Model makers and bead workers drill, ream and deburr small pieces of wood, horn, nut shell and plastic. A powered drill turns too fast for this work and is hard to stop in time. They need a hand drill chuck: a drill chuck turned directly by hand, with no crank or motor. One hand pushes and turns it. The other steadies it and must not be rubbed by the turning tool.

Any bit in the range must be gripped without slipping, and the setting must stay when the hand lets go. The tool works dry and indoors, among dust and chips, in hands that may be damp.

The chuck must also screw onto the 3/8-24 UNF spindles of other small drills. The hand grip must take the M8 stud used on the maker's other tools.

This is a middle-priced tool. The maker produces small steel hand tools. Its cold header can't form fine detail, and it has no equipment for fracture-splitting parts.

| Target or limit | Value |
|---|---|
| Yearly volume | 10,000 |
| Round shanks held | 1.5 to 10 mm |
| Turning torque, 10 mm shank | 3 N m without slip |
| Push from the palm | 150 N |
| Adjustment over the whole range | 15 turns at most |
| Feed while the steadying fingers stay still | 20 mm at least |
| Width of the grip under the palm | 35 to 50 mm |
| Length, empty, at any setting | 145 mm at most |
| Mass, with anything supplied for tightening | 320 g at most |
| Life | 10,000 full tightenings |
| Threads | 3/8-24 UNF at the chuck, M8 at the grip |

## Design

**What 3 N m on a smooth shank demands**

A 10 mm shank has a 5 mm radius. With friction of 0.15, the jaws must press on it with 3 / (0.15 × 0.005) = 4.0 kN in total. A hand gives about 3 N m on a sleeve of some 34 mm, so the first question is whether a hand alone can make that force.

| Way of gripping | At the brief's limits | Result |
|---|---|---|
| Collets | at about 1 mm of range each, 8.5 mm needs nine | too many loose pieces |
| Three jaws, closed by hand | holds about 1.2 N m on a 10 mm shank | slips |
| Three jaws, closed by hand, then by a geared key | holds about 4 N m | chosen |

**Slope and pitch of the jaws**

Three round jaws slide in bores that lean toward the axis. A nut with a conical thread drives their toothed backs. Slope and pitch settle the number of turns and the grip.

| Slope, pitch | Turns for 8.5 mm | Result |
|---|---|---|
| 10°, 1.5 mm | 8.5 / (2 × 1.5 × tan 10°) = 16.1 | over 15 |
| 15°, 1.0 mm | 15.9 | over 15 |
| 20°, 1.5 mm | 7.8 | holds only 3.3 N m |
| 15°, 1.5 mm | 10.6 | chosen |

I design for 10 N m on the nut. Friction in the thread, at 10.4 mm radius, and on the rear shoulder, at about 13.4 mm, leaves a thrust of 10 / (0.0104 × 0.20 + 0.0134 × 0.15) = 2.4 kN. The slope turns this into 2.4 / tan(15° + 8.5°) = 5.5 kN on the shank, which holds 5,500 × 0.15 × 0.005 = 4.1 N m. These are friction estimates and need a test.

The thread has one start and a lead angle of 1.3°, far below the 8.5° friction angle, so the setting stays without a catch. One start also means that the teeth of the three jaws are offset by a third of a pitch. They are three different pieces and must go in in order.

Each jaw grips with a ground land about 15 mm long, parallel to the chuck's axis. Closed, the lands leave 0.8 mm. Opening ends at 10.2 mm, when a shoulder on each jaw meets the nut. Closed is the worst place for the teeth: three per jaw are engaged, about 0.5 mm deep and 4.3 mm wide, so they bear 2,400 / (9 × 2.1) = 127 MPa.

**Getting the nut into its groove**

The nut must push back on a solid shoulder. It sits in a groove 7 mm wide with a 17 mm floor, between a nose of 23.94 mm and a flange of 31.44 mm. A one-piece nut can't pass either. A separate screwed-on flange would add a joint in the 2.4 kN path. So the nut is split, and its halves go in from the sides.

Cracking a finished ring would give faces that locate themselves, but the maker can't do that. Pressed V tongues locate the halves instead. They are 2.0 and 1.4 mm wide, so two halves with the wide tongue won't close. Two with the narrow one would, loosely, so each pair is kept together from boring to assembly.

A sleeve pressed over the halves holds them together. It has 0.07 mm of interference on the nut and runs on the flange with 0.06 mm of play. The nut runs on the nose with the same play.

**The key's path**

The gear belongs to the nut, not the sleeve, so the key's torque never depends on the press fit. The key has 10 teeth and the nut 32, a ratio of 3.2. For 10 N m the key needs 3.1 N m, or about 69 N from finger and thumb, each 5 mm in from the ends of a 55 mm bar. Its pilot turns in one of three 6 mm holes in the nose, midway between the jaws.

**One hand turns, the other stays still**

A tube over the whole shaft would keep the steadying fingers off it, but leave no feed. Two loose rings, each 10 mm long, on 44 mm of free shaft leave 24 mm. They run with 0.06 mm of play between a hexagon collar and the knob.

The palm turns a seven-lobed knob 41 mm across. In steel its roughly 16 cm³ would add about 105 g and take the tool to some 380 g. It is phenolic over a brass insert.

The M8 stud is the shaft's weakest section: 16 × 3,000 / (π × 6.47³) = 56 MPa at the thread root. Both threads are right-handed, so drilling tightens them. Thread locker holds them when a bit is backed out.

**Pieces and how they are made**

| Piece | Material | Process | What it asks |
|---|---|---|---|
| Body | C45 steel | turned; jaw bores drilled in the solid; nose hardened; journals ground | flange back square to the jaw bores |
| Jaws (3) | 42CrMo4 | cut from drawn rod, ground, milled, hardened; land ground | open V grooves |
| Nut halves (2) | sintered steel | pressed with teeth and tongues; bored and threaded as a pair; hardened; ground | round tooth roots, split through tooth gaps |
| Sleeve | C45 steel | turned from tube, hardened, ground | 0.8 mm wall at its thinnest |
| Rear cover | acetal | injection moulded | even walls, draft |
| Shaft | 23MnB4 | cold headed, threads rolled, ground | thread run-outs |
| Rings (2) | 11SMnPb30 | turned and reamed | rounded edges |
| Insert | brass C360 | turned, knurled, tapped | blind hole |
| Knob | phenolic | compression moulded over the insert | 1° draft |
| Key | 16MnCr5 | cold headed, teeth milled | gaps that run out past the pilot |
| Key bar | 16MnCr5 | cut from wire | weldable steel |

The header can't form the key's teeth, so they are milled. Key and bar are welded first, then case hardened and blackened together. The bright steel is oiled. Nothing is bought in finished; bar, tube, wire, powder, resin, grease and thread locker are.

**Order of assembly**

1. Slide jaws A, B and C into their bores from the rear until their tips are level.
2. Grease the thread and lay in a matched pair of nut halves.
3. Press on the sleeve from the rear, up to the gear.
4. Press on the cover.
5. Screw in the shaft with thread locker, using a 12 mm spanner.
6. Slide on both rings, then screw on the knob with thread locker.
7. Run the whole range with the key, oil and pack.

**Check against the brief**

| Target | Verdict |
|---|---|
| 10,000 a year | to be tested in a pilot run |
| Shanks 1.5 to 10 mm | met: 0.8 to 10.2 mm |
| 3 N m without slip | to be tested; estimate 4.1 N m |
| 150 N push | strength met: 7 MPa on the shaft's shoulder at the knob, where brass bears over 100 MPa; 8 MPa on the jaw teeth, or 135 MPa with the 127 MPa from tightening, where hardened sintered steel bears over 400 MPa; slip of the bit to be tested |
| 15 turns | met: 11.7, stop to stop |
| Setting stays | met: 1.3° lead angle |
| 20 mm feed | met: 24 mm |
| Steadying hand not rubbed | not shown: the rings stand 3 mm proud of the shaft, but 24 mm of it turns bare beside them; to be tried in the hand. If fingers touch it, the rings can grow by 4 mm in all |
| Grip 35 to 50 mm | met: 41 mm |
| Length 145 mm | met: 127 mm closed, its longest |
| Mass 320 g | met: 275 g with key |
| 3/8-24 UNF and M8 | met: about 9 mm of full thread engaged in each |
| 10,000 tightenings | open: under 2,000 estimated with a badly seated key; the key's seating or the nut's teeth must change, then be tested |
| Dust and chips | to be tested; the cover shields the rear, but the nose is open |
| Damp hands | to be tested; the bright steel has only oil against rust, and if that fails, the sleeve, shaft and rings need plating |
| Middle price | not costed |

The nut's teeth are the weak spot. I estimate 13,000 full tightenings for a tooth beside the split, but under 2,000 if the key is badly seated every time. Wear spreads over three key holes and many teeth, which helps but isn't shown to close that gap. Before release, either the key must be kept from driving until it is fully seated, or the teeth must be made strong enough for a badly seated one.

The closed jaws have three teeth engaged and none to spare. Each jaw has 0.08 mm of play in its bore, and the run-out of a gripped bit still has to be measured.

design.py (build123d, millimetres) builds the pieces and their assembly, and ends with product, the parts list, where each made piece names the folder of its shop programs. Its other words: bodies: what moves as one, the first standing still; joins: how the copies of a body hold; joints: a tree, each at 0 in the pose drawn; after: joints that move first; holds_by: the pair that keeps a setting, or hand, or load; stops: copies that meet at the end of a range; couples: gears, screws, belts and cables; order: each copy with the way it comes from, and how far; show: about six seconds of the product at work; beside: lies by the product; yearly: how many are made in a year; spec: the ratings, loads, sizes and flows of such a product.

FILE: design.py
"""Hand twist drill: a keyed 1.5 to 10 mm chuck on a shaft with a star knob, and its key."""
from math import atan, cos, degrees, pi, radians, sin, tan

from build123d import *


EDGE, CORNER = 0.3, 0.5  # broken edges, inside corners
POINT = tan(radians(20))  # slope of a 140 degree drill's point

# Body; z runs from the face of the nose toward the knob
NOSE_D, NOSE_CONE, BIT_BORE = 23.94, 3.5, 10.3  # the nose is also the nut's journal, 0.06 under its bore
KEY_HOLE, KEY_Z = 6, 13
BIT_DEPTH, KEY_DEPTH = 23, 4.2
GROOVE_D, GROOVE_Z0, GROOVE_Z1 = 17, 21, 28  # for the nut
FLANGE_D, FLANGE_Z = 31.44, 33.5  # takes the nut's thrust, and is the sleeve's journal, 0.06 under its bore
BOSS_D, BODY_L, SEAT_D, SEAT_L = 16, 46.5, 15, 5  # the seat is knurled for the cover
MOUNT_D, MOUNT_PITCH, MOUNT_DRILL = 9.525, 25.4 / 24, 8.5  # 3/8-24 UNF chuck mount
MOUNT_DEPTH = 16.5  # over 3 pitches past the stud, for the tap's lead
MOUNT_RELIEF, RELIEF_L = 10, 2.5  # clears the run-out of the shaft's thread

# Jaws
JAWS, SLANT, APEX = 3, 15, -7  # the axes of the bores meet at z = APEX
JAW_BORE, JAW_D, JAW_TIP = 6, 5.92, 2  # closed, the tip stands JAW_TIP past the apex
FACETS, CLOSED_D, JAW_GAP, JAW_EDGE = 120, 0.8, 0.01, 0.7
JAW_L, JAW_CREST = 36.3, 2.05  # the crests of the teeth lie on a flat, JAW_CREST off the axis
JAW_TEETH, TOOTH_Z, TOOTH_ARC = 16, 3.7, 8.5
STOP_W, STOP_DEPTH = 1.5, 0.9  # a slot ends the teeth; its front wall is the stop that meets the nut
SLOPE = tan(radians(SLANT))
BOSS_Z = FLANGE_Z + (FLANGE_D - BOSS_D) / 2 * SLOPE  # the flange's back is square to the jaw bores

# Conical thread of the nut: right hand, one start, self-locking
PITCH, FLANK, THREAD_PLAY = 1.5, 30, 0.07
THREAD_R, THREAD_CREST, THREAD_ROOT = 9.47, 0.35, 0.2  # pitch radius at the front, crest height, root width
TURNS = 11.7  # from closed until the jaws' stops meet the nut, at an opening of 10.2
VEE = tan(radians(FLANK))
VEE_H = PITCH / 4 / VEE * (1 - (VEE * SLOPE) ** 2) + THREAD_PLAY  # from the pitch cone to the point of a groove
THREAD_DEPTH = VEE_H - THREAD_ROOT / 2 / VEE
JAW_STEP = PITCH / cos(radians(SLANT))  # along the bore, for one turn
LEAD_ANGLE = degrees(atan(PITCH / (2 * pi * (THREAD_R + SLOPE * (GROOVE_Z1 - GROOVE_Z0) / 2))))

# Nut with its bevel gear; the cones of gear and key meet on the axis at KEY_Z
GEAR_TEETH, GEAR_D0, GEAR_D = 32, 25, 33.4
GEAR_TIP, GEAR_ROOT = 16.5, 23.5  # cone angles from the cross plane
GEAR_GAP, GEAR_FLANK = 1.1, 17.5  # width of a gap's floor at the rim, pressure angle
GEAR_FILLET = 0.7  # root radius at the rim; it ends below the tips of the key's teeth
GEAR_BORE, GEAR_BORE_Z, NUT_D, NUT_PLAY = 24, 18.4, 31.57, 0.08
LEAD_IN = 0.8  # length of the taper that starts the sleeve on the nut
TONGUE_R, TONGUE_WIDTHS = 13.9, (2, 1.4)
NUT_Z0, NUT_Z1 = GROOVE_Z0 + NUT_PLAY, GROOVE_Z1 - NUT_PLAY
STOP_Z = NUT_Z0 - TURNS * PITCH  # of a closed jaw

# Sleeve and cover
SLEEVE_D, SLEEVE_Z, SLEEVE_L = 33.6, 21.6, 22.7
SLEEVE_BORE = 31.5  # 0.07 tight on the nut, both ground
BAND_D, BAND_Z, BAND_L = 33.1, 8.5, 8
COVER_D, COVER_WALL, COVER_CHAMFER = 33.4, 1.8, 1.2
COVER_BORE, COVER_LIP, COVER_PLAY, COVER_DRAFT = 14.92, 1, 0.3, 0.1

# Shaft, finger rings and knob
SHAFT_D, SHAFT_L = 9.94, 44
COLLAR_AF, COLLAR_L = 12, 2.5  # a hexagon for a spanner
STUD_L, RUN_OUT, STUD_CHAMFER = 12.5, 1.8, 0.8
RING_D, RING_BORE, RING_L, RING_EDGE = 16, 10, 10, 0.8
KNOB_THREAD, KNOB_PITCH, KNOB_DRILL = 8, 1.25, 6.8  # M8
KNOB_TAP, KNOB_HOLE = 16.5, 18.5  # the tap goes over 3 pitches past the stud, for its lead
INSERT_D = 12
INSERT_L, INSERT_RELIEF = 21, 8.5
WAIST_D, WAIST_Z, WAIST_L = 10.4, 9, 2  # with a knurl, it keys the insert in the resin
LOBES, KNOB_D, LOBE_R, VALLEY_R, STAR_L, STAR_EDGE, DRAFT = 7, 41, 5.5, 4, 11.5, 1.2, 1
HUB_D, HUB_EDGE, BEAD, PAD_D = 25, 0.6, 1.6, 15
PAD_Z, HUB_Z, STAR_Z = 0.2, 1, 13  # from the face of the insert
MOUNT_BLANK, KNOB_BLANK = MOUNT_D - 0.65 * MOUNT_PITCH, KNOB_THREAD - 0.65 * KNOB_PITCH  # before the threads are rolled
RING_Z = BODY_L + COLLAR_L
KNOB_Z = RING_Z + SHAFT_L
RING_TRAVEL = SHAFT_L - 2 * RING_L

# Key; z runs from the apex of its pinion
PILOT_D, PILOT_L, PILOT_EDGE, PINION_Z = 5.9, 4.5, 1, 12  # the pinion's face bears on the nose
PINION_TEETH, PINION_D0, PINION_D1, PINION_L = 10, 9, 13.2, 4.8
PINION_ROOT, ROOT_R = 13, 3  # floor of a gap: its angle at the heel, and its radius at the face
CROWN_R, CROWN_ARC = 40, 8  # the gaps follow an arc, so that the teeth are crowned and bear at mid face
GAP_L, GAP_RISE = CROWN_R * sin(radians(CROWN_ARC)), CROWN_R * (1 - cos(radians(CROWN_ARC)))
FLANK_GAP, FLANK_R, FLANK_LIFT = 1, 1.5, 0.25  # the gaps are form milled instead of being struck in the header
ROOT_W, ROOT_FILLET = 1.15, 0.5  # the round root takes away the corners that the flanks' cutter leaves
RIM_Z, SHANK_Z, SHANK_D, KEY_EDGE = 19.2, 20.2, 7.5, 0.7
BAR_D, BAR_L, BAR_SHORT, BAR_Z, BAR_EDGE = 5, 55, 20, 39, 0.5
SADDLE, SADDLE_W = 0.5, 3  # the edges of a slot seat the bar and start the weld; the flash of the weld is left off
KEY_END = BAR_Z - BAR_D / 2 + SADDLE

UPRIGHT = (Align.CENTER, Align.CENTER, Align.MIN)


def corners(sketch, *places):
    return [sketch.vertices().sort_by_distance(place)[0] for place in places]


def pitch_radius(z):
    return THREAD_R + (z - GROOVE_Z0) * SLOPE


def jaw_place(index=0):
    """A closed jaw in the chuck."""
    return Rot(0, 0, index * 360 / JAWS) * Pos(0, 0, APEX) * Rot(0, SLANT, 0) * Pos(0, 0, -JAW_TIP)


def jaw_grooves(index):
    """Radius and z, in the chuck, of the point of each groove of a closed jaw."""
    places = [TOOTH_Z + (k + index / JAWS) * PITCH for k in range(JAW_TEETH)]
    return [(pitch_radius(z) - VEE_H, z) for z in places if z > STOP_Z + STOP_W / 2]


def jaw_stop():
    """The middle of the floor of the stop's slot, on a jaw; its walls are square to the chuck's axis."""
    return jaw_place().inverse() * Pos(pitch_radius(STOP_Z) - STOP_DEPTH, 0, STOP_Z + STOP_W / 2)


def nut_groove(half):
    """z of the first turn of the thread's groove, in the middle of a nut half."""
    z = TOOTH_Z - PITCH / 2 * (1 - VEE * SLOPE) + half * PITCH / 2
    return z + (GROOVE_Z0 - z) // PITCH * PITCH


def make_body():
    with BuildPart() as key_hole:  # with the point of a 118 degree drill
        with BuildSketch():
            Polygon((1, 0), (1, KEY_HOLE / 2), (-KEY_DEPTH, KEY_HOLE / 2),
                    (-KEY_DEPTH - KEY_HOLE / 2 / tan(radians(59)), 0), align=None)
        revolve(axis=Axis.X)
    outside = [(NOSE_D - 2 * NOSE_CONE, 0), (NOSE_D, NOSE_CONE), (NOSE_D, GROOVE_Z0),
               (GROOVE_D, GROOVE_Z0), (GROOVE_D, GROOVE_Z1), (FLANGE_D, GROOVE_Z1), (FLANGE_D, FLANGE_Z),
               (BOSS_D, BOSS_Z), (BOSS_D, BODY_L - SEAT_L), (SEAT_D, BODY_L - SEAT_L), (SEAT_D, BODY_L)]
    inside = [(MOUNT_RELIEF, BODY_L), (MOUNT_RELIEF, BODY_L - RELIEF_L), (MOUNT_D, BODY_L - RELIEF_L),
              (MOUNT_D, BODY_L - MOUNT_DEPTH), (MOUNT_DRILL, BODY_L - MOUNT_DEPTH),
              (MOUNT_DRILL, BIT_DEPTH), (BIT_BORE, BIT_DEPTH), (BIT_BORE, 0)]
    with BuildPart() as body:
        with BuildSketch(Plane.XZ) as section:
            Polygon(*[(d / 2, z) for d, z in outside + inside], align=None)
            chamfer(corners(section, (BIT_BORE / 2, 0), (SEAT_D / 2, BODY_L)), EDGE)
            chamfer(corners(section, (NOSE_D / 2, GROOVE_Z0)), CORNER)
            fillet(corners(section, (GROOVE_D / 2, GROOVE_Z0), (GROOVE_D / 2, GROOVE_Z1)), CORNER)
        revolve(axis=Axis.Z)
        with Locations(*[jaw_place(index) for index in range(JAWS)]):
            Cylinder(JAW_BORE / 2, BODY_L + JAW_TIP, align=UPRIGHT, mode=Mode.SUBTRACT)
        with Locations((0, 0, KEY_Z)), PolarLocations(NOSE_D / 2, JAWS, start_angle=180 / JAWS):
            add(key_hole.part, mode=Mode.SUBTRACT)
    return body.part


def make_jaw(index):
    """The three jaws differ only in their teeth, which start a third of a pitch apart."""
    in_chuck = jaw_place().inverse()
    grooves = [in_chuck * Pos(r, 0, z) * Rot(LEAD_ANGLE, 0, 0) for r, z in jaw_grooves(index)]
    spread = tan(radians(FACETS / 2))
    land, far = (CLOSED_D / 2 - JAW_GAP) * spread, CLOSED_D / 2 + JAW_D / spread
    with BuildPart() as groove:  # curved like the smallest turn of the nut
        with BuildSketch(Plane.XZ):
            Polygon((0, 0), (JAW_D / 2, JAW_D / 2 * VEE), (JAW_D / 2, -JAW_D / 2 * VEE), align=None)
        revolve(axis=Axis((-TOOTH_ARC, 0, 0), (0, 0, 1)), revolution_arc=30)
        mirror(about=Plane.XZ)
    with BuildPart() as jaw:
        Cylinder(JAW_D / 2, JAW_L, rotation=(0, 0, 180), align=UPRIGHT)
        chamfer(jaw.edges().filter_by(GeomType.CIRCLE), JAW_EDGE)
        with BuildSketch(Plane(in_chuck)):  # two facets, and between them the land that grips
            Polygon((CLOSED_D / 2, -land), (far, -land - JAW_D), (-JAW_D, -land - JAW_D),
                    (-JAW_D, land + JAW_D), (far, land + JAW_D), (CLOSED_D / 2, land), align=None)
        extrude(amount=JAW_L, both=True, mode=Mode.SUBTRACT)
        with Locations(jaw_stop()):
            Box(JAW_D, 2 * JAW_D, STOP_W, align=(Align.MIN, Align.CENTER, Align.CENTER), mode=Mode.SUBTRACT)
        with Locations((JAW_CREST, 0, jaw_stop().position.Z)):
            Box(JAW_D, JAW_D, JAW_L, align=(Align.MIN, Align.CENTER, Align.MIN), mode=Mode.SUBTRACT)
        with Locations(*grooves):
            add(groove.part, mode=Mode.SUBTRACT)
    return jaw.part


def make_gear_gap():
    """One tooth space with its round root; it tapers toward the apex of the cones."""
    root, top = (GEAR_D / 2 * tan(radians(angle)) for angle in (GEAR_ROOT, GEAR_TIP - 1))
    mouth = GEAR_GAP / 2 + (root - top) * tan(radians(GEAR_FLANK))
    outline = [(-mouth, top), (mouth, top), (GEAR_GAP / 2, root), (-GEAR_GAP / 2, root)]
    with BuildPart() as gap:
        for share in (0.5, 1.1):
            with BuildSketch(Plane.YZ.offset(share * GEAR_D / 2)) as section:
                Polygon(*[(share * y, KEY_Z + share * z) for y, z in outline], align=None)
                fillet(section.vertices().group_by(Axis.Y)[-1], share * GEAR_FILLET)
        loft(ruled=True)
    return gap.part


def make_nut_side(half):
    """What lies on one half's side of the split. Pressed V tongues key the halves in place of a cracked face."""
    tongues = [(x, y + dy) for y, w in ((-TONGUE_R, TONGUE_WIDTHS[half]), (TONGUE_R, TONGUE_WIDTHS[1 - half]))
               for x, dy in ((0, -w / 2), (y / TONGUE_R * w / 2 * VEE, 0), (0, w / 2))]
    with BuildPart() as side:
        with BuildSketch():
            Polygon((GEAR_D, -GEAR_D), (0, -GEAR_D), *tongues, (0, GEAR_D), (GEAR_D, GEAR_D), align=None)
        extrude(amount=BODY_L, dir=(0, 0, 1))
    return side.part


def make_nut_blank(half, journal=GEAR_BORE / 2, seat=NUT_D / 2, rear=NUT_Z1):
    """Half the nut with its gear teeth, before the thread is cut."""
    tips = [(d / 2, KEY_Z + d / 2 * tan(radians(GEAR_TIP))) for d in (GEAR_D0, GEAR_D)]
    cone = [(pitch_radius(z) - THREAD_CREST, z) for z in (rear, NUT_Z0)]
    with BuildPart() as blank:
        with BuildSketch(Plane.XZ) as section:
            Polygon((journal, GEAR_BORE_Z), *tips, (GEAR_D / 2, SLEEVE_Z), (seat, SLEEVE_Z), (seat, rear), *cone, (journal, NUT_Z0), align=None)
            fillet(corners(section, (journal, NUT_Z0)), CORNER)
        revolve(axis=Axis.Z)
        with PolarLocations(0, GEAR_TEETH):
            add(make_gear_gap(), mode=Mode.SUBTRACT)
        add(make_nut_side(half), mode=Mode.INTERSECT)
    return blank.part


def make_nut(half):
    """One thread runs through both halves, so that they differ by half a pitch."""
    arc, deep, grooves = 200, THREAD_DEPTH + THREAD_CREST, []
    for turn in range(int((GROOVE_Z1 - GROOVE_Z0) / PITCH) + 3):
        z = nut_groove(half) + (turn - arc / 720) * PITCH
        r = pitch_radius(z) + THREAD_DEPTH
        flanks = [(r - d, z + side * (THREAD_ROOT / 2 + d * VEE)) for side, d in ((-1, 0), (1, 0), (1, deep), (-1, deep + EDGE))]
        with BuildPart() as groove:
            with BuildLine() as path:
                Helix(JAW_STEP, PITCH * arc / 360, r, center=(0, 0, z), cone_angle=SLANT)
            with BuildSketch(Plane.XZ):
                Polygon(*flanks, align=None)
            sweep(path=path.line, is_frenet=True)
        grooves.append(Rot(0, 0, -arc / 2) * groove.part)
    with BuildPart() as nut:
        add(make_nut_blank(half))
        with BuildSketch(Plane.XZ):  # the lead-in for the sleeve
            Polygon((NUT_D / 2 - 2 * EDGE, NUT_Z1 + LEAD_IN), (NUT_D / 2 + EDGE, NUT_Z1 + LEAD_IN), (NUT_D / 2 + EDGE, NUT_Z1 - 2 * LEAD_IN), align=None)
        revolve(axis=Axis.Z, mode=Mode.SUBTRACT)
        add(grooves, mode=Mode.SUBTRACT)
    return nut.part


def make_sleeve():
    with BuildPart() as sleeve:
        with BuildSketch(Plane.XZ) as section:
            with Locations((SLEEVE_BORE / 2, 0)):
                Rectangle((SLEEVE_D - SLEEVE_BORE) / 2, SLEEVE_L, align=Align.MIN)
            chamfer(section.vertices().group_by(Axis.Y)[0] + corners(section, (SLEEVE_D / 2, SLEEVE_L)), EDGE)
            with Locations((BAND_D / 2, BAND_Z)):
                Rectangle(1, BAND_L, align=Align.MIN, mode=Mode.SUBTRACT)
        revolve(axis=Axis.Z)
    return sleeve.part


def make_cover():
    """z = 0 is the outer face; the hub grips the body's knurl, and the lip keeps chips out of the sleeve."""
    hub, lip, lip_z = COVER_BORE / 2 + COVER_WALL, SLEEVE_BORE / 2 - COVER_PLAY, -COVER_WALL - COVER_LIP
    roots = [(hub, -COVER_WALL), (lip - COVER_LIP, -COVER_WALL)]
    with BuildPart() as cover:
        with BuildSketch(Plane.XZ) as section:
            Polygon((COVER_BORE / 2, 0), (COVER_BORE / 2, -SEAT_L), (hub - COVER_DRAFT, -SEAT_L), *roots,
                    (lip - COVER_LIP + COVER_DRAFT, lip_z), (lip - COVER_DRAFT, lip_z), (lip, -COVER_WALL),
                    (COVER_D / 2, -COVER_WALL), (COVER_D / 2, -COVER_CHAMFER), (COVER_D / 2 - COVER_CHAMFER, 0), align=None)
            fillet(corners(section, *roots), CORNER)
        revolve(axis=Axis.Z)
    return cover.part


def make_shaft():
    """z = 0 is the face of the collar that seats on the chuck."""
    end = COLLAR_L + SHAFT_L
    steps = [(MOUNT_D, -STUD_L, -RUN_OUT), (MOUNT_BLANK, -RUN_OUT, 0), (SHAFT_D, COLLAR_L, end),
             (KNOB_BLANK, end, end + RUN_OUT), (KNOB_THREAD, end + RUN_OUT, end + STUD_L)]
    with BuildPart() as shaft:
        with BuildSketch():
            RegularPolygon(COLLAR_AF / 2, 6, major_radius=False)
        extrude(amount=COLLAR_L)
        for d, z0, z1 in steps:
            with Locations((0, 0, z0)):
                Cylinder(d / 2, z1 - z0, align=UPRIGHT)
        rims = shaft.edges().sort_by(Axis.Z)
        chamfer([rims[0], rims[-1]], STUD_CHAMFER)
    return shaft.part


def make_finger_ring():
    with BuildPart() as ring:
        Cylinder(RING_D / 2, RING_L, align=UPRIGHT)
        fillet(ring.edges().filter_by(GeomType.CIRCLE), RING_EDGE)
        Hole(RING_BORE / 2)
        chamfer(ring.edges(Select.LAST).filter_by(GeomType.CIRCLE), CORNER)
    return ring.part


def make_insert(bored=True):
    with BuildPart() as insert:
        with BuildSketch(Plane.XZ):
            Rectangle(INSERT_D / 2, INSERT_L, align=Align.MIN)
            with Locations((WAIST_D / 2, WAIST_Z)):
                Rectangle(1, WAIST_L, align=Align.MIN, mode=Mode.SUBTRACT)
            if bored:
                Polygon((0, 0), (INSERT_RELIEF / 2, 0), (INSERT_RELIEF / 2, RELIEF_L), (KNOB_THREAD / 2, RELIEF_L),
                        (KNOB_THREAD / 2, KNOB_TAP), (KNOB_DRILL / 2, KNOB_TAP), (KNOB_DRILL / 2, KNOB_HOLE),
                        (0, KNOB_HOLE + KNOB_DRILL / 2 * POINT), align=None, mode=Mode.SUBTRACT)
        revolve(axis=Axis.Z)
    return insert.part


def make_knob(pocket=True):
    """z = 0 is the face of the insert."""
    lean = (STAR_Z - HUB_Z) * tan(radians(DRAFT)) / 2
    with BuildPart() as knob:
        with BuildSketch(Plane.XY.offset(STAR_Z)):
            Circle(HUB_D / 2 + BEAD)
            with PolarLocations(KNOB_D / 2 - LOBE_R, LOBES):
                Circle(LOBE_R)
            offset(amount=VALLEY_R)
            offset(amount=-VALLEY_R)
        extrude(amount=STAR_L, taper=DRAFT)
        fillet(knob.edges().group_by(Axis.Z)[-1], STAR_EDGE)  # the back is flat
        with BuildSketch(Plane.XZ) as section:  # hub, with a pad round the insert and a bead at the star
            Polygon((0, PAD_Z), (PAD_D / 2 - HUB_EDGE, PAD_Z), (PAD_D / 2, HUB_Z), (HUB_D / 2 - lean, HUB_Z),
                    (HUB_D / 2 + lean, STAR_Z), (0, STAR_Z), align=None)
            fillet(corners(section, (HUB_D / 2, HUB_Z)), HUB_EDGE)
            with Locations((HUB_D / 2, STAR_Z + EDGE)):
                Circle(BEAD + EDGE)
        revolve(axis=Axis.Z)
        if pocket:
            add(make_insert(bored=False), mode=Mode.SUBTRACT)
    return knob.part


def make_key_section():
    tip = PINION_Z - PILOT_L
    rounded = [(PINION_D0 / 2, PINION_Z), (PINION_D1 / 2, RIM_Z), (SHANK_D / 2, SHANK_Z)]
    with BuildSketch() as section:
        Polygon((0, tip), (PILOT_D / 2, tip), (PILOT_D / 2, PINION_Z), rounded[0], (PINION_D1 / 2, PINION_Z + PINION_L),
                *rounded[1:], (SHANK_D / 2, KEY_END), (0, KEY_END), align=None)
        fillet(corners(section, *rounded), KEY_EDGE)
        fillet(corners(section, (PILOT_D / 2, tip)), PILOT_EDGE)
    return section.sketch


def make_key():
    with BuildPart() as gap:  # two convex flanks over a round root, closed toward the rim
        with BuildSketch(Plane.XY.offset(GAP_L)) as form:
            with Locations((GAP_RISE + FLANK_LIFT, 0)):
                Rectangle(2 * FLANK_R, FLANK_GAP + 2 * FLANK_R, align=(Align.MIN, Align.CENTER))
                with GridLocations(0, FLANK_GAP + 2 * FLANK_R, 1, 2):
                    Circle(FLANK_R, mode=Mode.SUBTRACT)
            with Locations((GAP_RISE + ROOT_FILLET, 0)):
                SlotOverall(ROOT_W, 2 * ROOT_FILLET, rotation=90)
        revolve(axis=Axis((GAP_RISE - CROWN_R, 0, GAP_L), (0, 1, 0)), revolution_arc=CROWN_ARC)
        revolve(form.sketch.split(Plane.XZ).faces(), Axis((0, 0, GAP_L), (1, 0, 0)), -180)
    with BuildPart() as key:
        with BuildSketch(Plane.XZ):
            add(make_key_section())
        revolve(axis=Axis.Z)
        with Locations((0, 0, PINION_Z)), PolarLocations(ROOT_R, PINION_TEETH):
            add(Rot(0, PINION_ROOT, 0) * gap.part, mode=Mode.SUBTRACT)
        with Locations((0, 0, KEY_END)):
            Box(2 * SHANK_D, SADDLE_W, 2 * SADDLE, mode=Mode.SUBTRACT)
    return key.part


def make_key_bar():
    with BuildPart() as bar:
        Cylinder(BAR_D / 2, BAR_L, align=UPRIGHT)
        chamfer(bar.edges().filter_by(GeomType.CIRCLE), BAR_EDGE)
    return bar.part


LOBE_HEIGHT = (KNOB_D / 2 - LOBE_R) * cos(pi / LOBES) + LOBE_R
LIE = degrees(atan((LOBE_HEIGHT - SLEEVE_D / 2) / (KNOB_Z + STAR_Z - SLEEVE_Z - EDGE)))
DRILL = Pos(SLEEVE_Z + EDGE, 0, 0) * Rot(0, 90 - LIE, 0) * Pos(-SLEEVE_D / 2, 0, -SLEEVE_Z - EDGE) * Rot(0, 0, 180)
CHUCK = DRILL * Rot(0, 0, 25)
KEY_LIE = degrees(atan((PINION_D1 - SHANK_D) / 2 / (KEY_END - RIM_Z + KEY_EDGE)))
KEY = Pos(62.2, -44.2, 0) * Rot(0, 0, -1) * Rot(90 + KEY_LIE, 0, 0) * Pos(0, SHANK_D / 2, -KEY_END) * Rot(0, 0, 1.5)

if __name__ == "__main__":
    finger_ring = make_finger_ring()
    assembly = Compound(children=[
        CHUCK * make_body(),  # Body-1
        CHUCK * jaw_place(0) * make_jaw(0),  # Jaw A-1
        CHUCK * jaw_place(1) * make_jaw(1),  # Jaw B-1
        CHUCK * jaw_place(2) * make_jaw(2),  # Jaw C-1
        CHUCK * make_nut(0),  # Nut half A-1
        CHUCK * Rot(0, 0, 180) * make_nut(1),  # Nut half B-1
        CHUCK * Pos(0, 0, SLEEVE_Z) * make_sleeve(),  # Sleeve-1
        CHUCK * Pos(0, 0, BODY_L) * make_cover(),  # Cover-1
        DRILL * Pos(0, 0, BODY_L) * make_shaft(),  # Shaft-1
        *[DRILL * Pos(0, 0, RING_Z + k * RING_L) * finger_ring for k in range(2)],  # Finger ring
        DRILL * Pos(0, 0, KNOB_Z) * make_insert(),  # Insert-1
        DRILL * Pos(0, 0, KNOB_Z) * make_knob(),  # Knob-1
        KEY * make_key(),  # Key-1
        KEY * Pos(BAR_SHORT, 0, BAR_Z) * Rot(0, -90, 0) * make_key_bar(),  # Key bar-1
    ])


def point(z):
    return list((DRILL * Pos(0, 0, z)).position)


def way(place, x=0, y=0, z=1):
    return list((place * Pos(x, y, z)).position - place.position)


def thread(male, d, pitch, z0, z1):
    return {"male": male, "d": d, "pitch": pitch, "from": [0, 0, z0], "to": [0, 0, z1]}


BACK, FRONT, JAW_NAMES = way(DRILL), way(DRILL, z=-1), "ABC"

product = {
    "name": "Hand twist drill with keyed 10 mm chuck",
    "yearly": 10000,
    "pieces": {
        "Body": {"folder": "body", "material": "steel C45", "finish": "steel",
                 "threads": [thread(False, MOUNT_D, MOUNT_PITCH, BODY_L - RELIEF_L, BODY_L - MOUNT_DEPTH)]},
        **{f"Jaw {n}": {"folder": f"jaw_{n.lower()}", "material": "alloy steel 42CrMo4", "finish": "steel"} for n in JAW_NAMES},
        **{f"Nut half {n}": {"folder": f"nut_{n.lower()}", "material": "sintered steel", "finish": "steel"} for n in "AB"},
        "Sleeve": {"folder": "sleeve", "material": "steel C45", "finish": "steel"},
        "Cover": {"folder": "cover", "material": "acetal (POM)", "finish": "black plastic"},
        "Shaft": {"folder": "shaft", "material": "bolt steel 23MnB4", "finish": "steel",
                  "threads": [thread(True, MOUNT_D, MOUNT_PITCH, -RUN_OUT, -STUD_L),
                              thread(True, KNOB_THREAD, KNOB_PITCH, KNOB_Z - BODY_L + RUN_OUT, KNOB_Z - BODY_L + STUD_L)]},
        "Finger ring": {"folder": "ring", "material": "free-cutting steel 11SMnPb30", "finish": "steel"},
        "Insert": {"folder": "insert", "material": "brass C360", "finish": "brass",
                   "threads": [thread(False, KNOB_THREAD, KNOB_PITCH, RELIEF_L, KNOB_TAP)]},
        "Knob": {"folder": "knob", "material": "bakelite", "finish": "black plastic"},
        "Key": {"folder": "key", "material": "case-hardening steel 16MnCr5", "finish": "blackened steel"},
        "Key bar": {"folder": "key_bar", "material": "case-hardening steel 16MnCr5", "finish": "blackened steel"},
    },
    "bodies": {
        "spindle": ["Body-1", "Cover-1", "Shaft-1", "Insert-1", "Knob-1"],
        "front ring": ["Finger ring-1"],
        "rear ring": ["Finger ring-2"],
        "sleeve": ["Sleeve-1", "Nut half A-1", "Nut half B-1"],
        **{f"jaw {n}": [f"Jaw {n}-1"] for n in JAW_NAMES},
    },
    "joins": [["Nut half A-1", "Sleeve-1", "press"], ["Nut half B-1", "Sleeve-1", "press"], ["Cover-1", "Body-1", "press"],
              ["Shaft-1", "Body-1", "glue"], ["Shaft-1", "Insert-1", "glue"],  # thread locker, for backing a bit out
              ["Knob-1", "Insert-1", "overmould"], ["Key bar-1", "Key-1", "weld"]],  # a resistance weld
    "joints": [
        {"name": "rear ring", "type": "turn-slide", "on": "spindle", "moves": "rear ring", "at": point(RING_Z + RING_L),
         "axis": BACK, "range": [0, RING_TRAVEL], "holds_by": "hand"},
        {"name": "front ring", "type": "turn-slide", "on": "spindle", "moves": "front ring", "at": point(RING_Z),
         "axis": BACK, "range": [0, RING_TRAVEL], "holds_by": "hand", "after": {"rear ring.slide": RING_TRAVEL}},
        {"name": "sleeve", "type": "hinge", "on": "spindle", "moves": "sleeve", "at": point(SLEEVE_Z),
         "axis": FRONT, "range": [0, TURNS * 360]},
        *[{"name": f"jaw {n}", "type": "slide", "on": "spindle", "moves": f"jaw {n}", "at": point(APEX),
           "axis": way(CHUCK * jaw_place(i)), "range": [0, TURNS * JAW_STEP]} for i, n in enumerate(JAW_NAMES)],
    ],
    "couples": [{"follows": f"jaw {n}", "drive": "sleeve", "ratio": JAW_STEP / 360, "between": [f"Jaw {n}-1", f"Nut half {h}-1"]}
                for n, h in zip(JAW_NAMES, "ABB")],
    "stops": [{"joint": "jaw A", "at": 0, "between": ["Jaw A-1", "Jaw B-1"]},
              {"joint": "jaw B", "at": TURNS * JAW_STEP, "between": ["Jaw B-1", "Nut half A-1"]}],
    "beside": ["Key-1", "Key bar-1"],  # in use it stands in a key hole and turns the nut, 3.2 turns to one
    "order": [
        {"group": "key", "steps": [{"put": ["Key-1"]}, {"put": ["Key bar-1"], "from": way(KEY), "travel": 10}]},
        {"put": ["Body-1"]},
        *[{"put": [f"Jaw {n}-1"], "from": way(CHUCK * jaw_place(i)), "travel": 50} for i, n in enumerate(JAW_NAMES)],
        {"put": ["Nut half A-1"], "from": way(CHUCK, 1, 0, 0), "travel": 20},
        {"put": ["Nut half B-1"], "from": way(CHUCK, -1, 0, 0), "travel": 20},
        {"put": ["Sleeve-1"], "from": BACK, "travel": 30},
        {"put": ["Cover-1"], "from": BACK, "travel": 10},
        {"put": ["Shaft-1"], "from": BACK, "travel": 15},
        {"put": ["Finger ring-1"], "from": BACK, "travel": 60},
        {"put": ["Finger ring-2"], "from": BACK, "travel": 50},
        {"group": "knob", "steps": [{"put": ["Insert-1"]}, {"put": ["Knob-1"], "from": BACK, "travel": 25}]},  # moulded in place
        {"put": ["@knob"], "from": BACK, "travel": 15},
        {"put": ["@key"], "from": [0, 0, 1], "travel": 20},
    ],
    "show": [{"move": {"sleeve": TURNS * 360}, "seconds": 2.8}, {"move": {"sleeve": 0}, "seconds": 2.8},
             {"move": {"rear ring.slide": 15, "front ring.slide": 15}, "seconds": 0.6},
             {"move": {"rear ring.slide": 0, "front ring.slide": 0}, "seconds": 0.6}],
    "spec": {"grams": 275, "mates": [["Body-1", "3/8-24"], ["Insert-1", "M8"]],
             "work": [{"drive": "sleeve", "by": "hand", "out": "jaw A", "travel": 18}],
             "loads": [{"on": "Knob-1", "newtons": 150, "way": FRONT},
                       {"joint": "sleeve", "newton_metres": 10}]},  # 100 N on the key's bar; it acts on the nut's gear
}
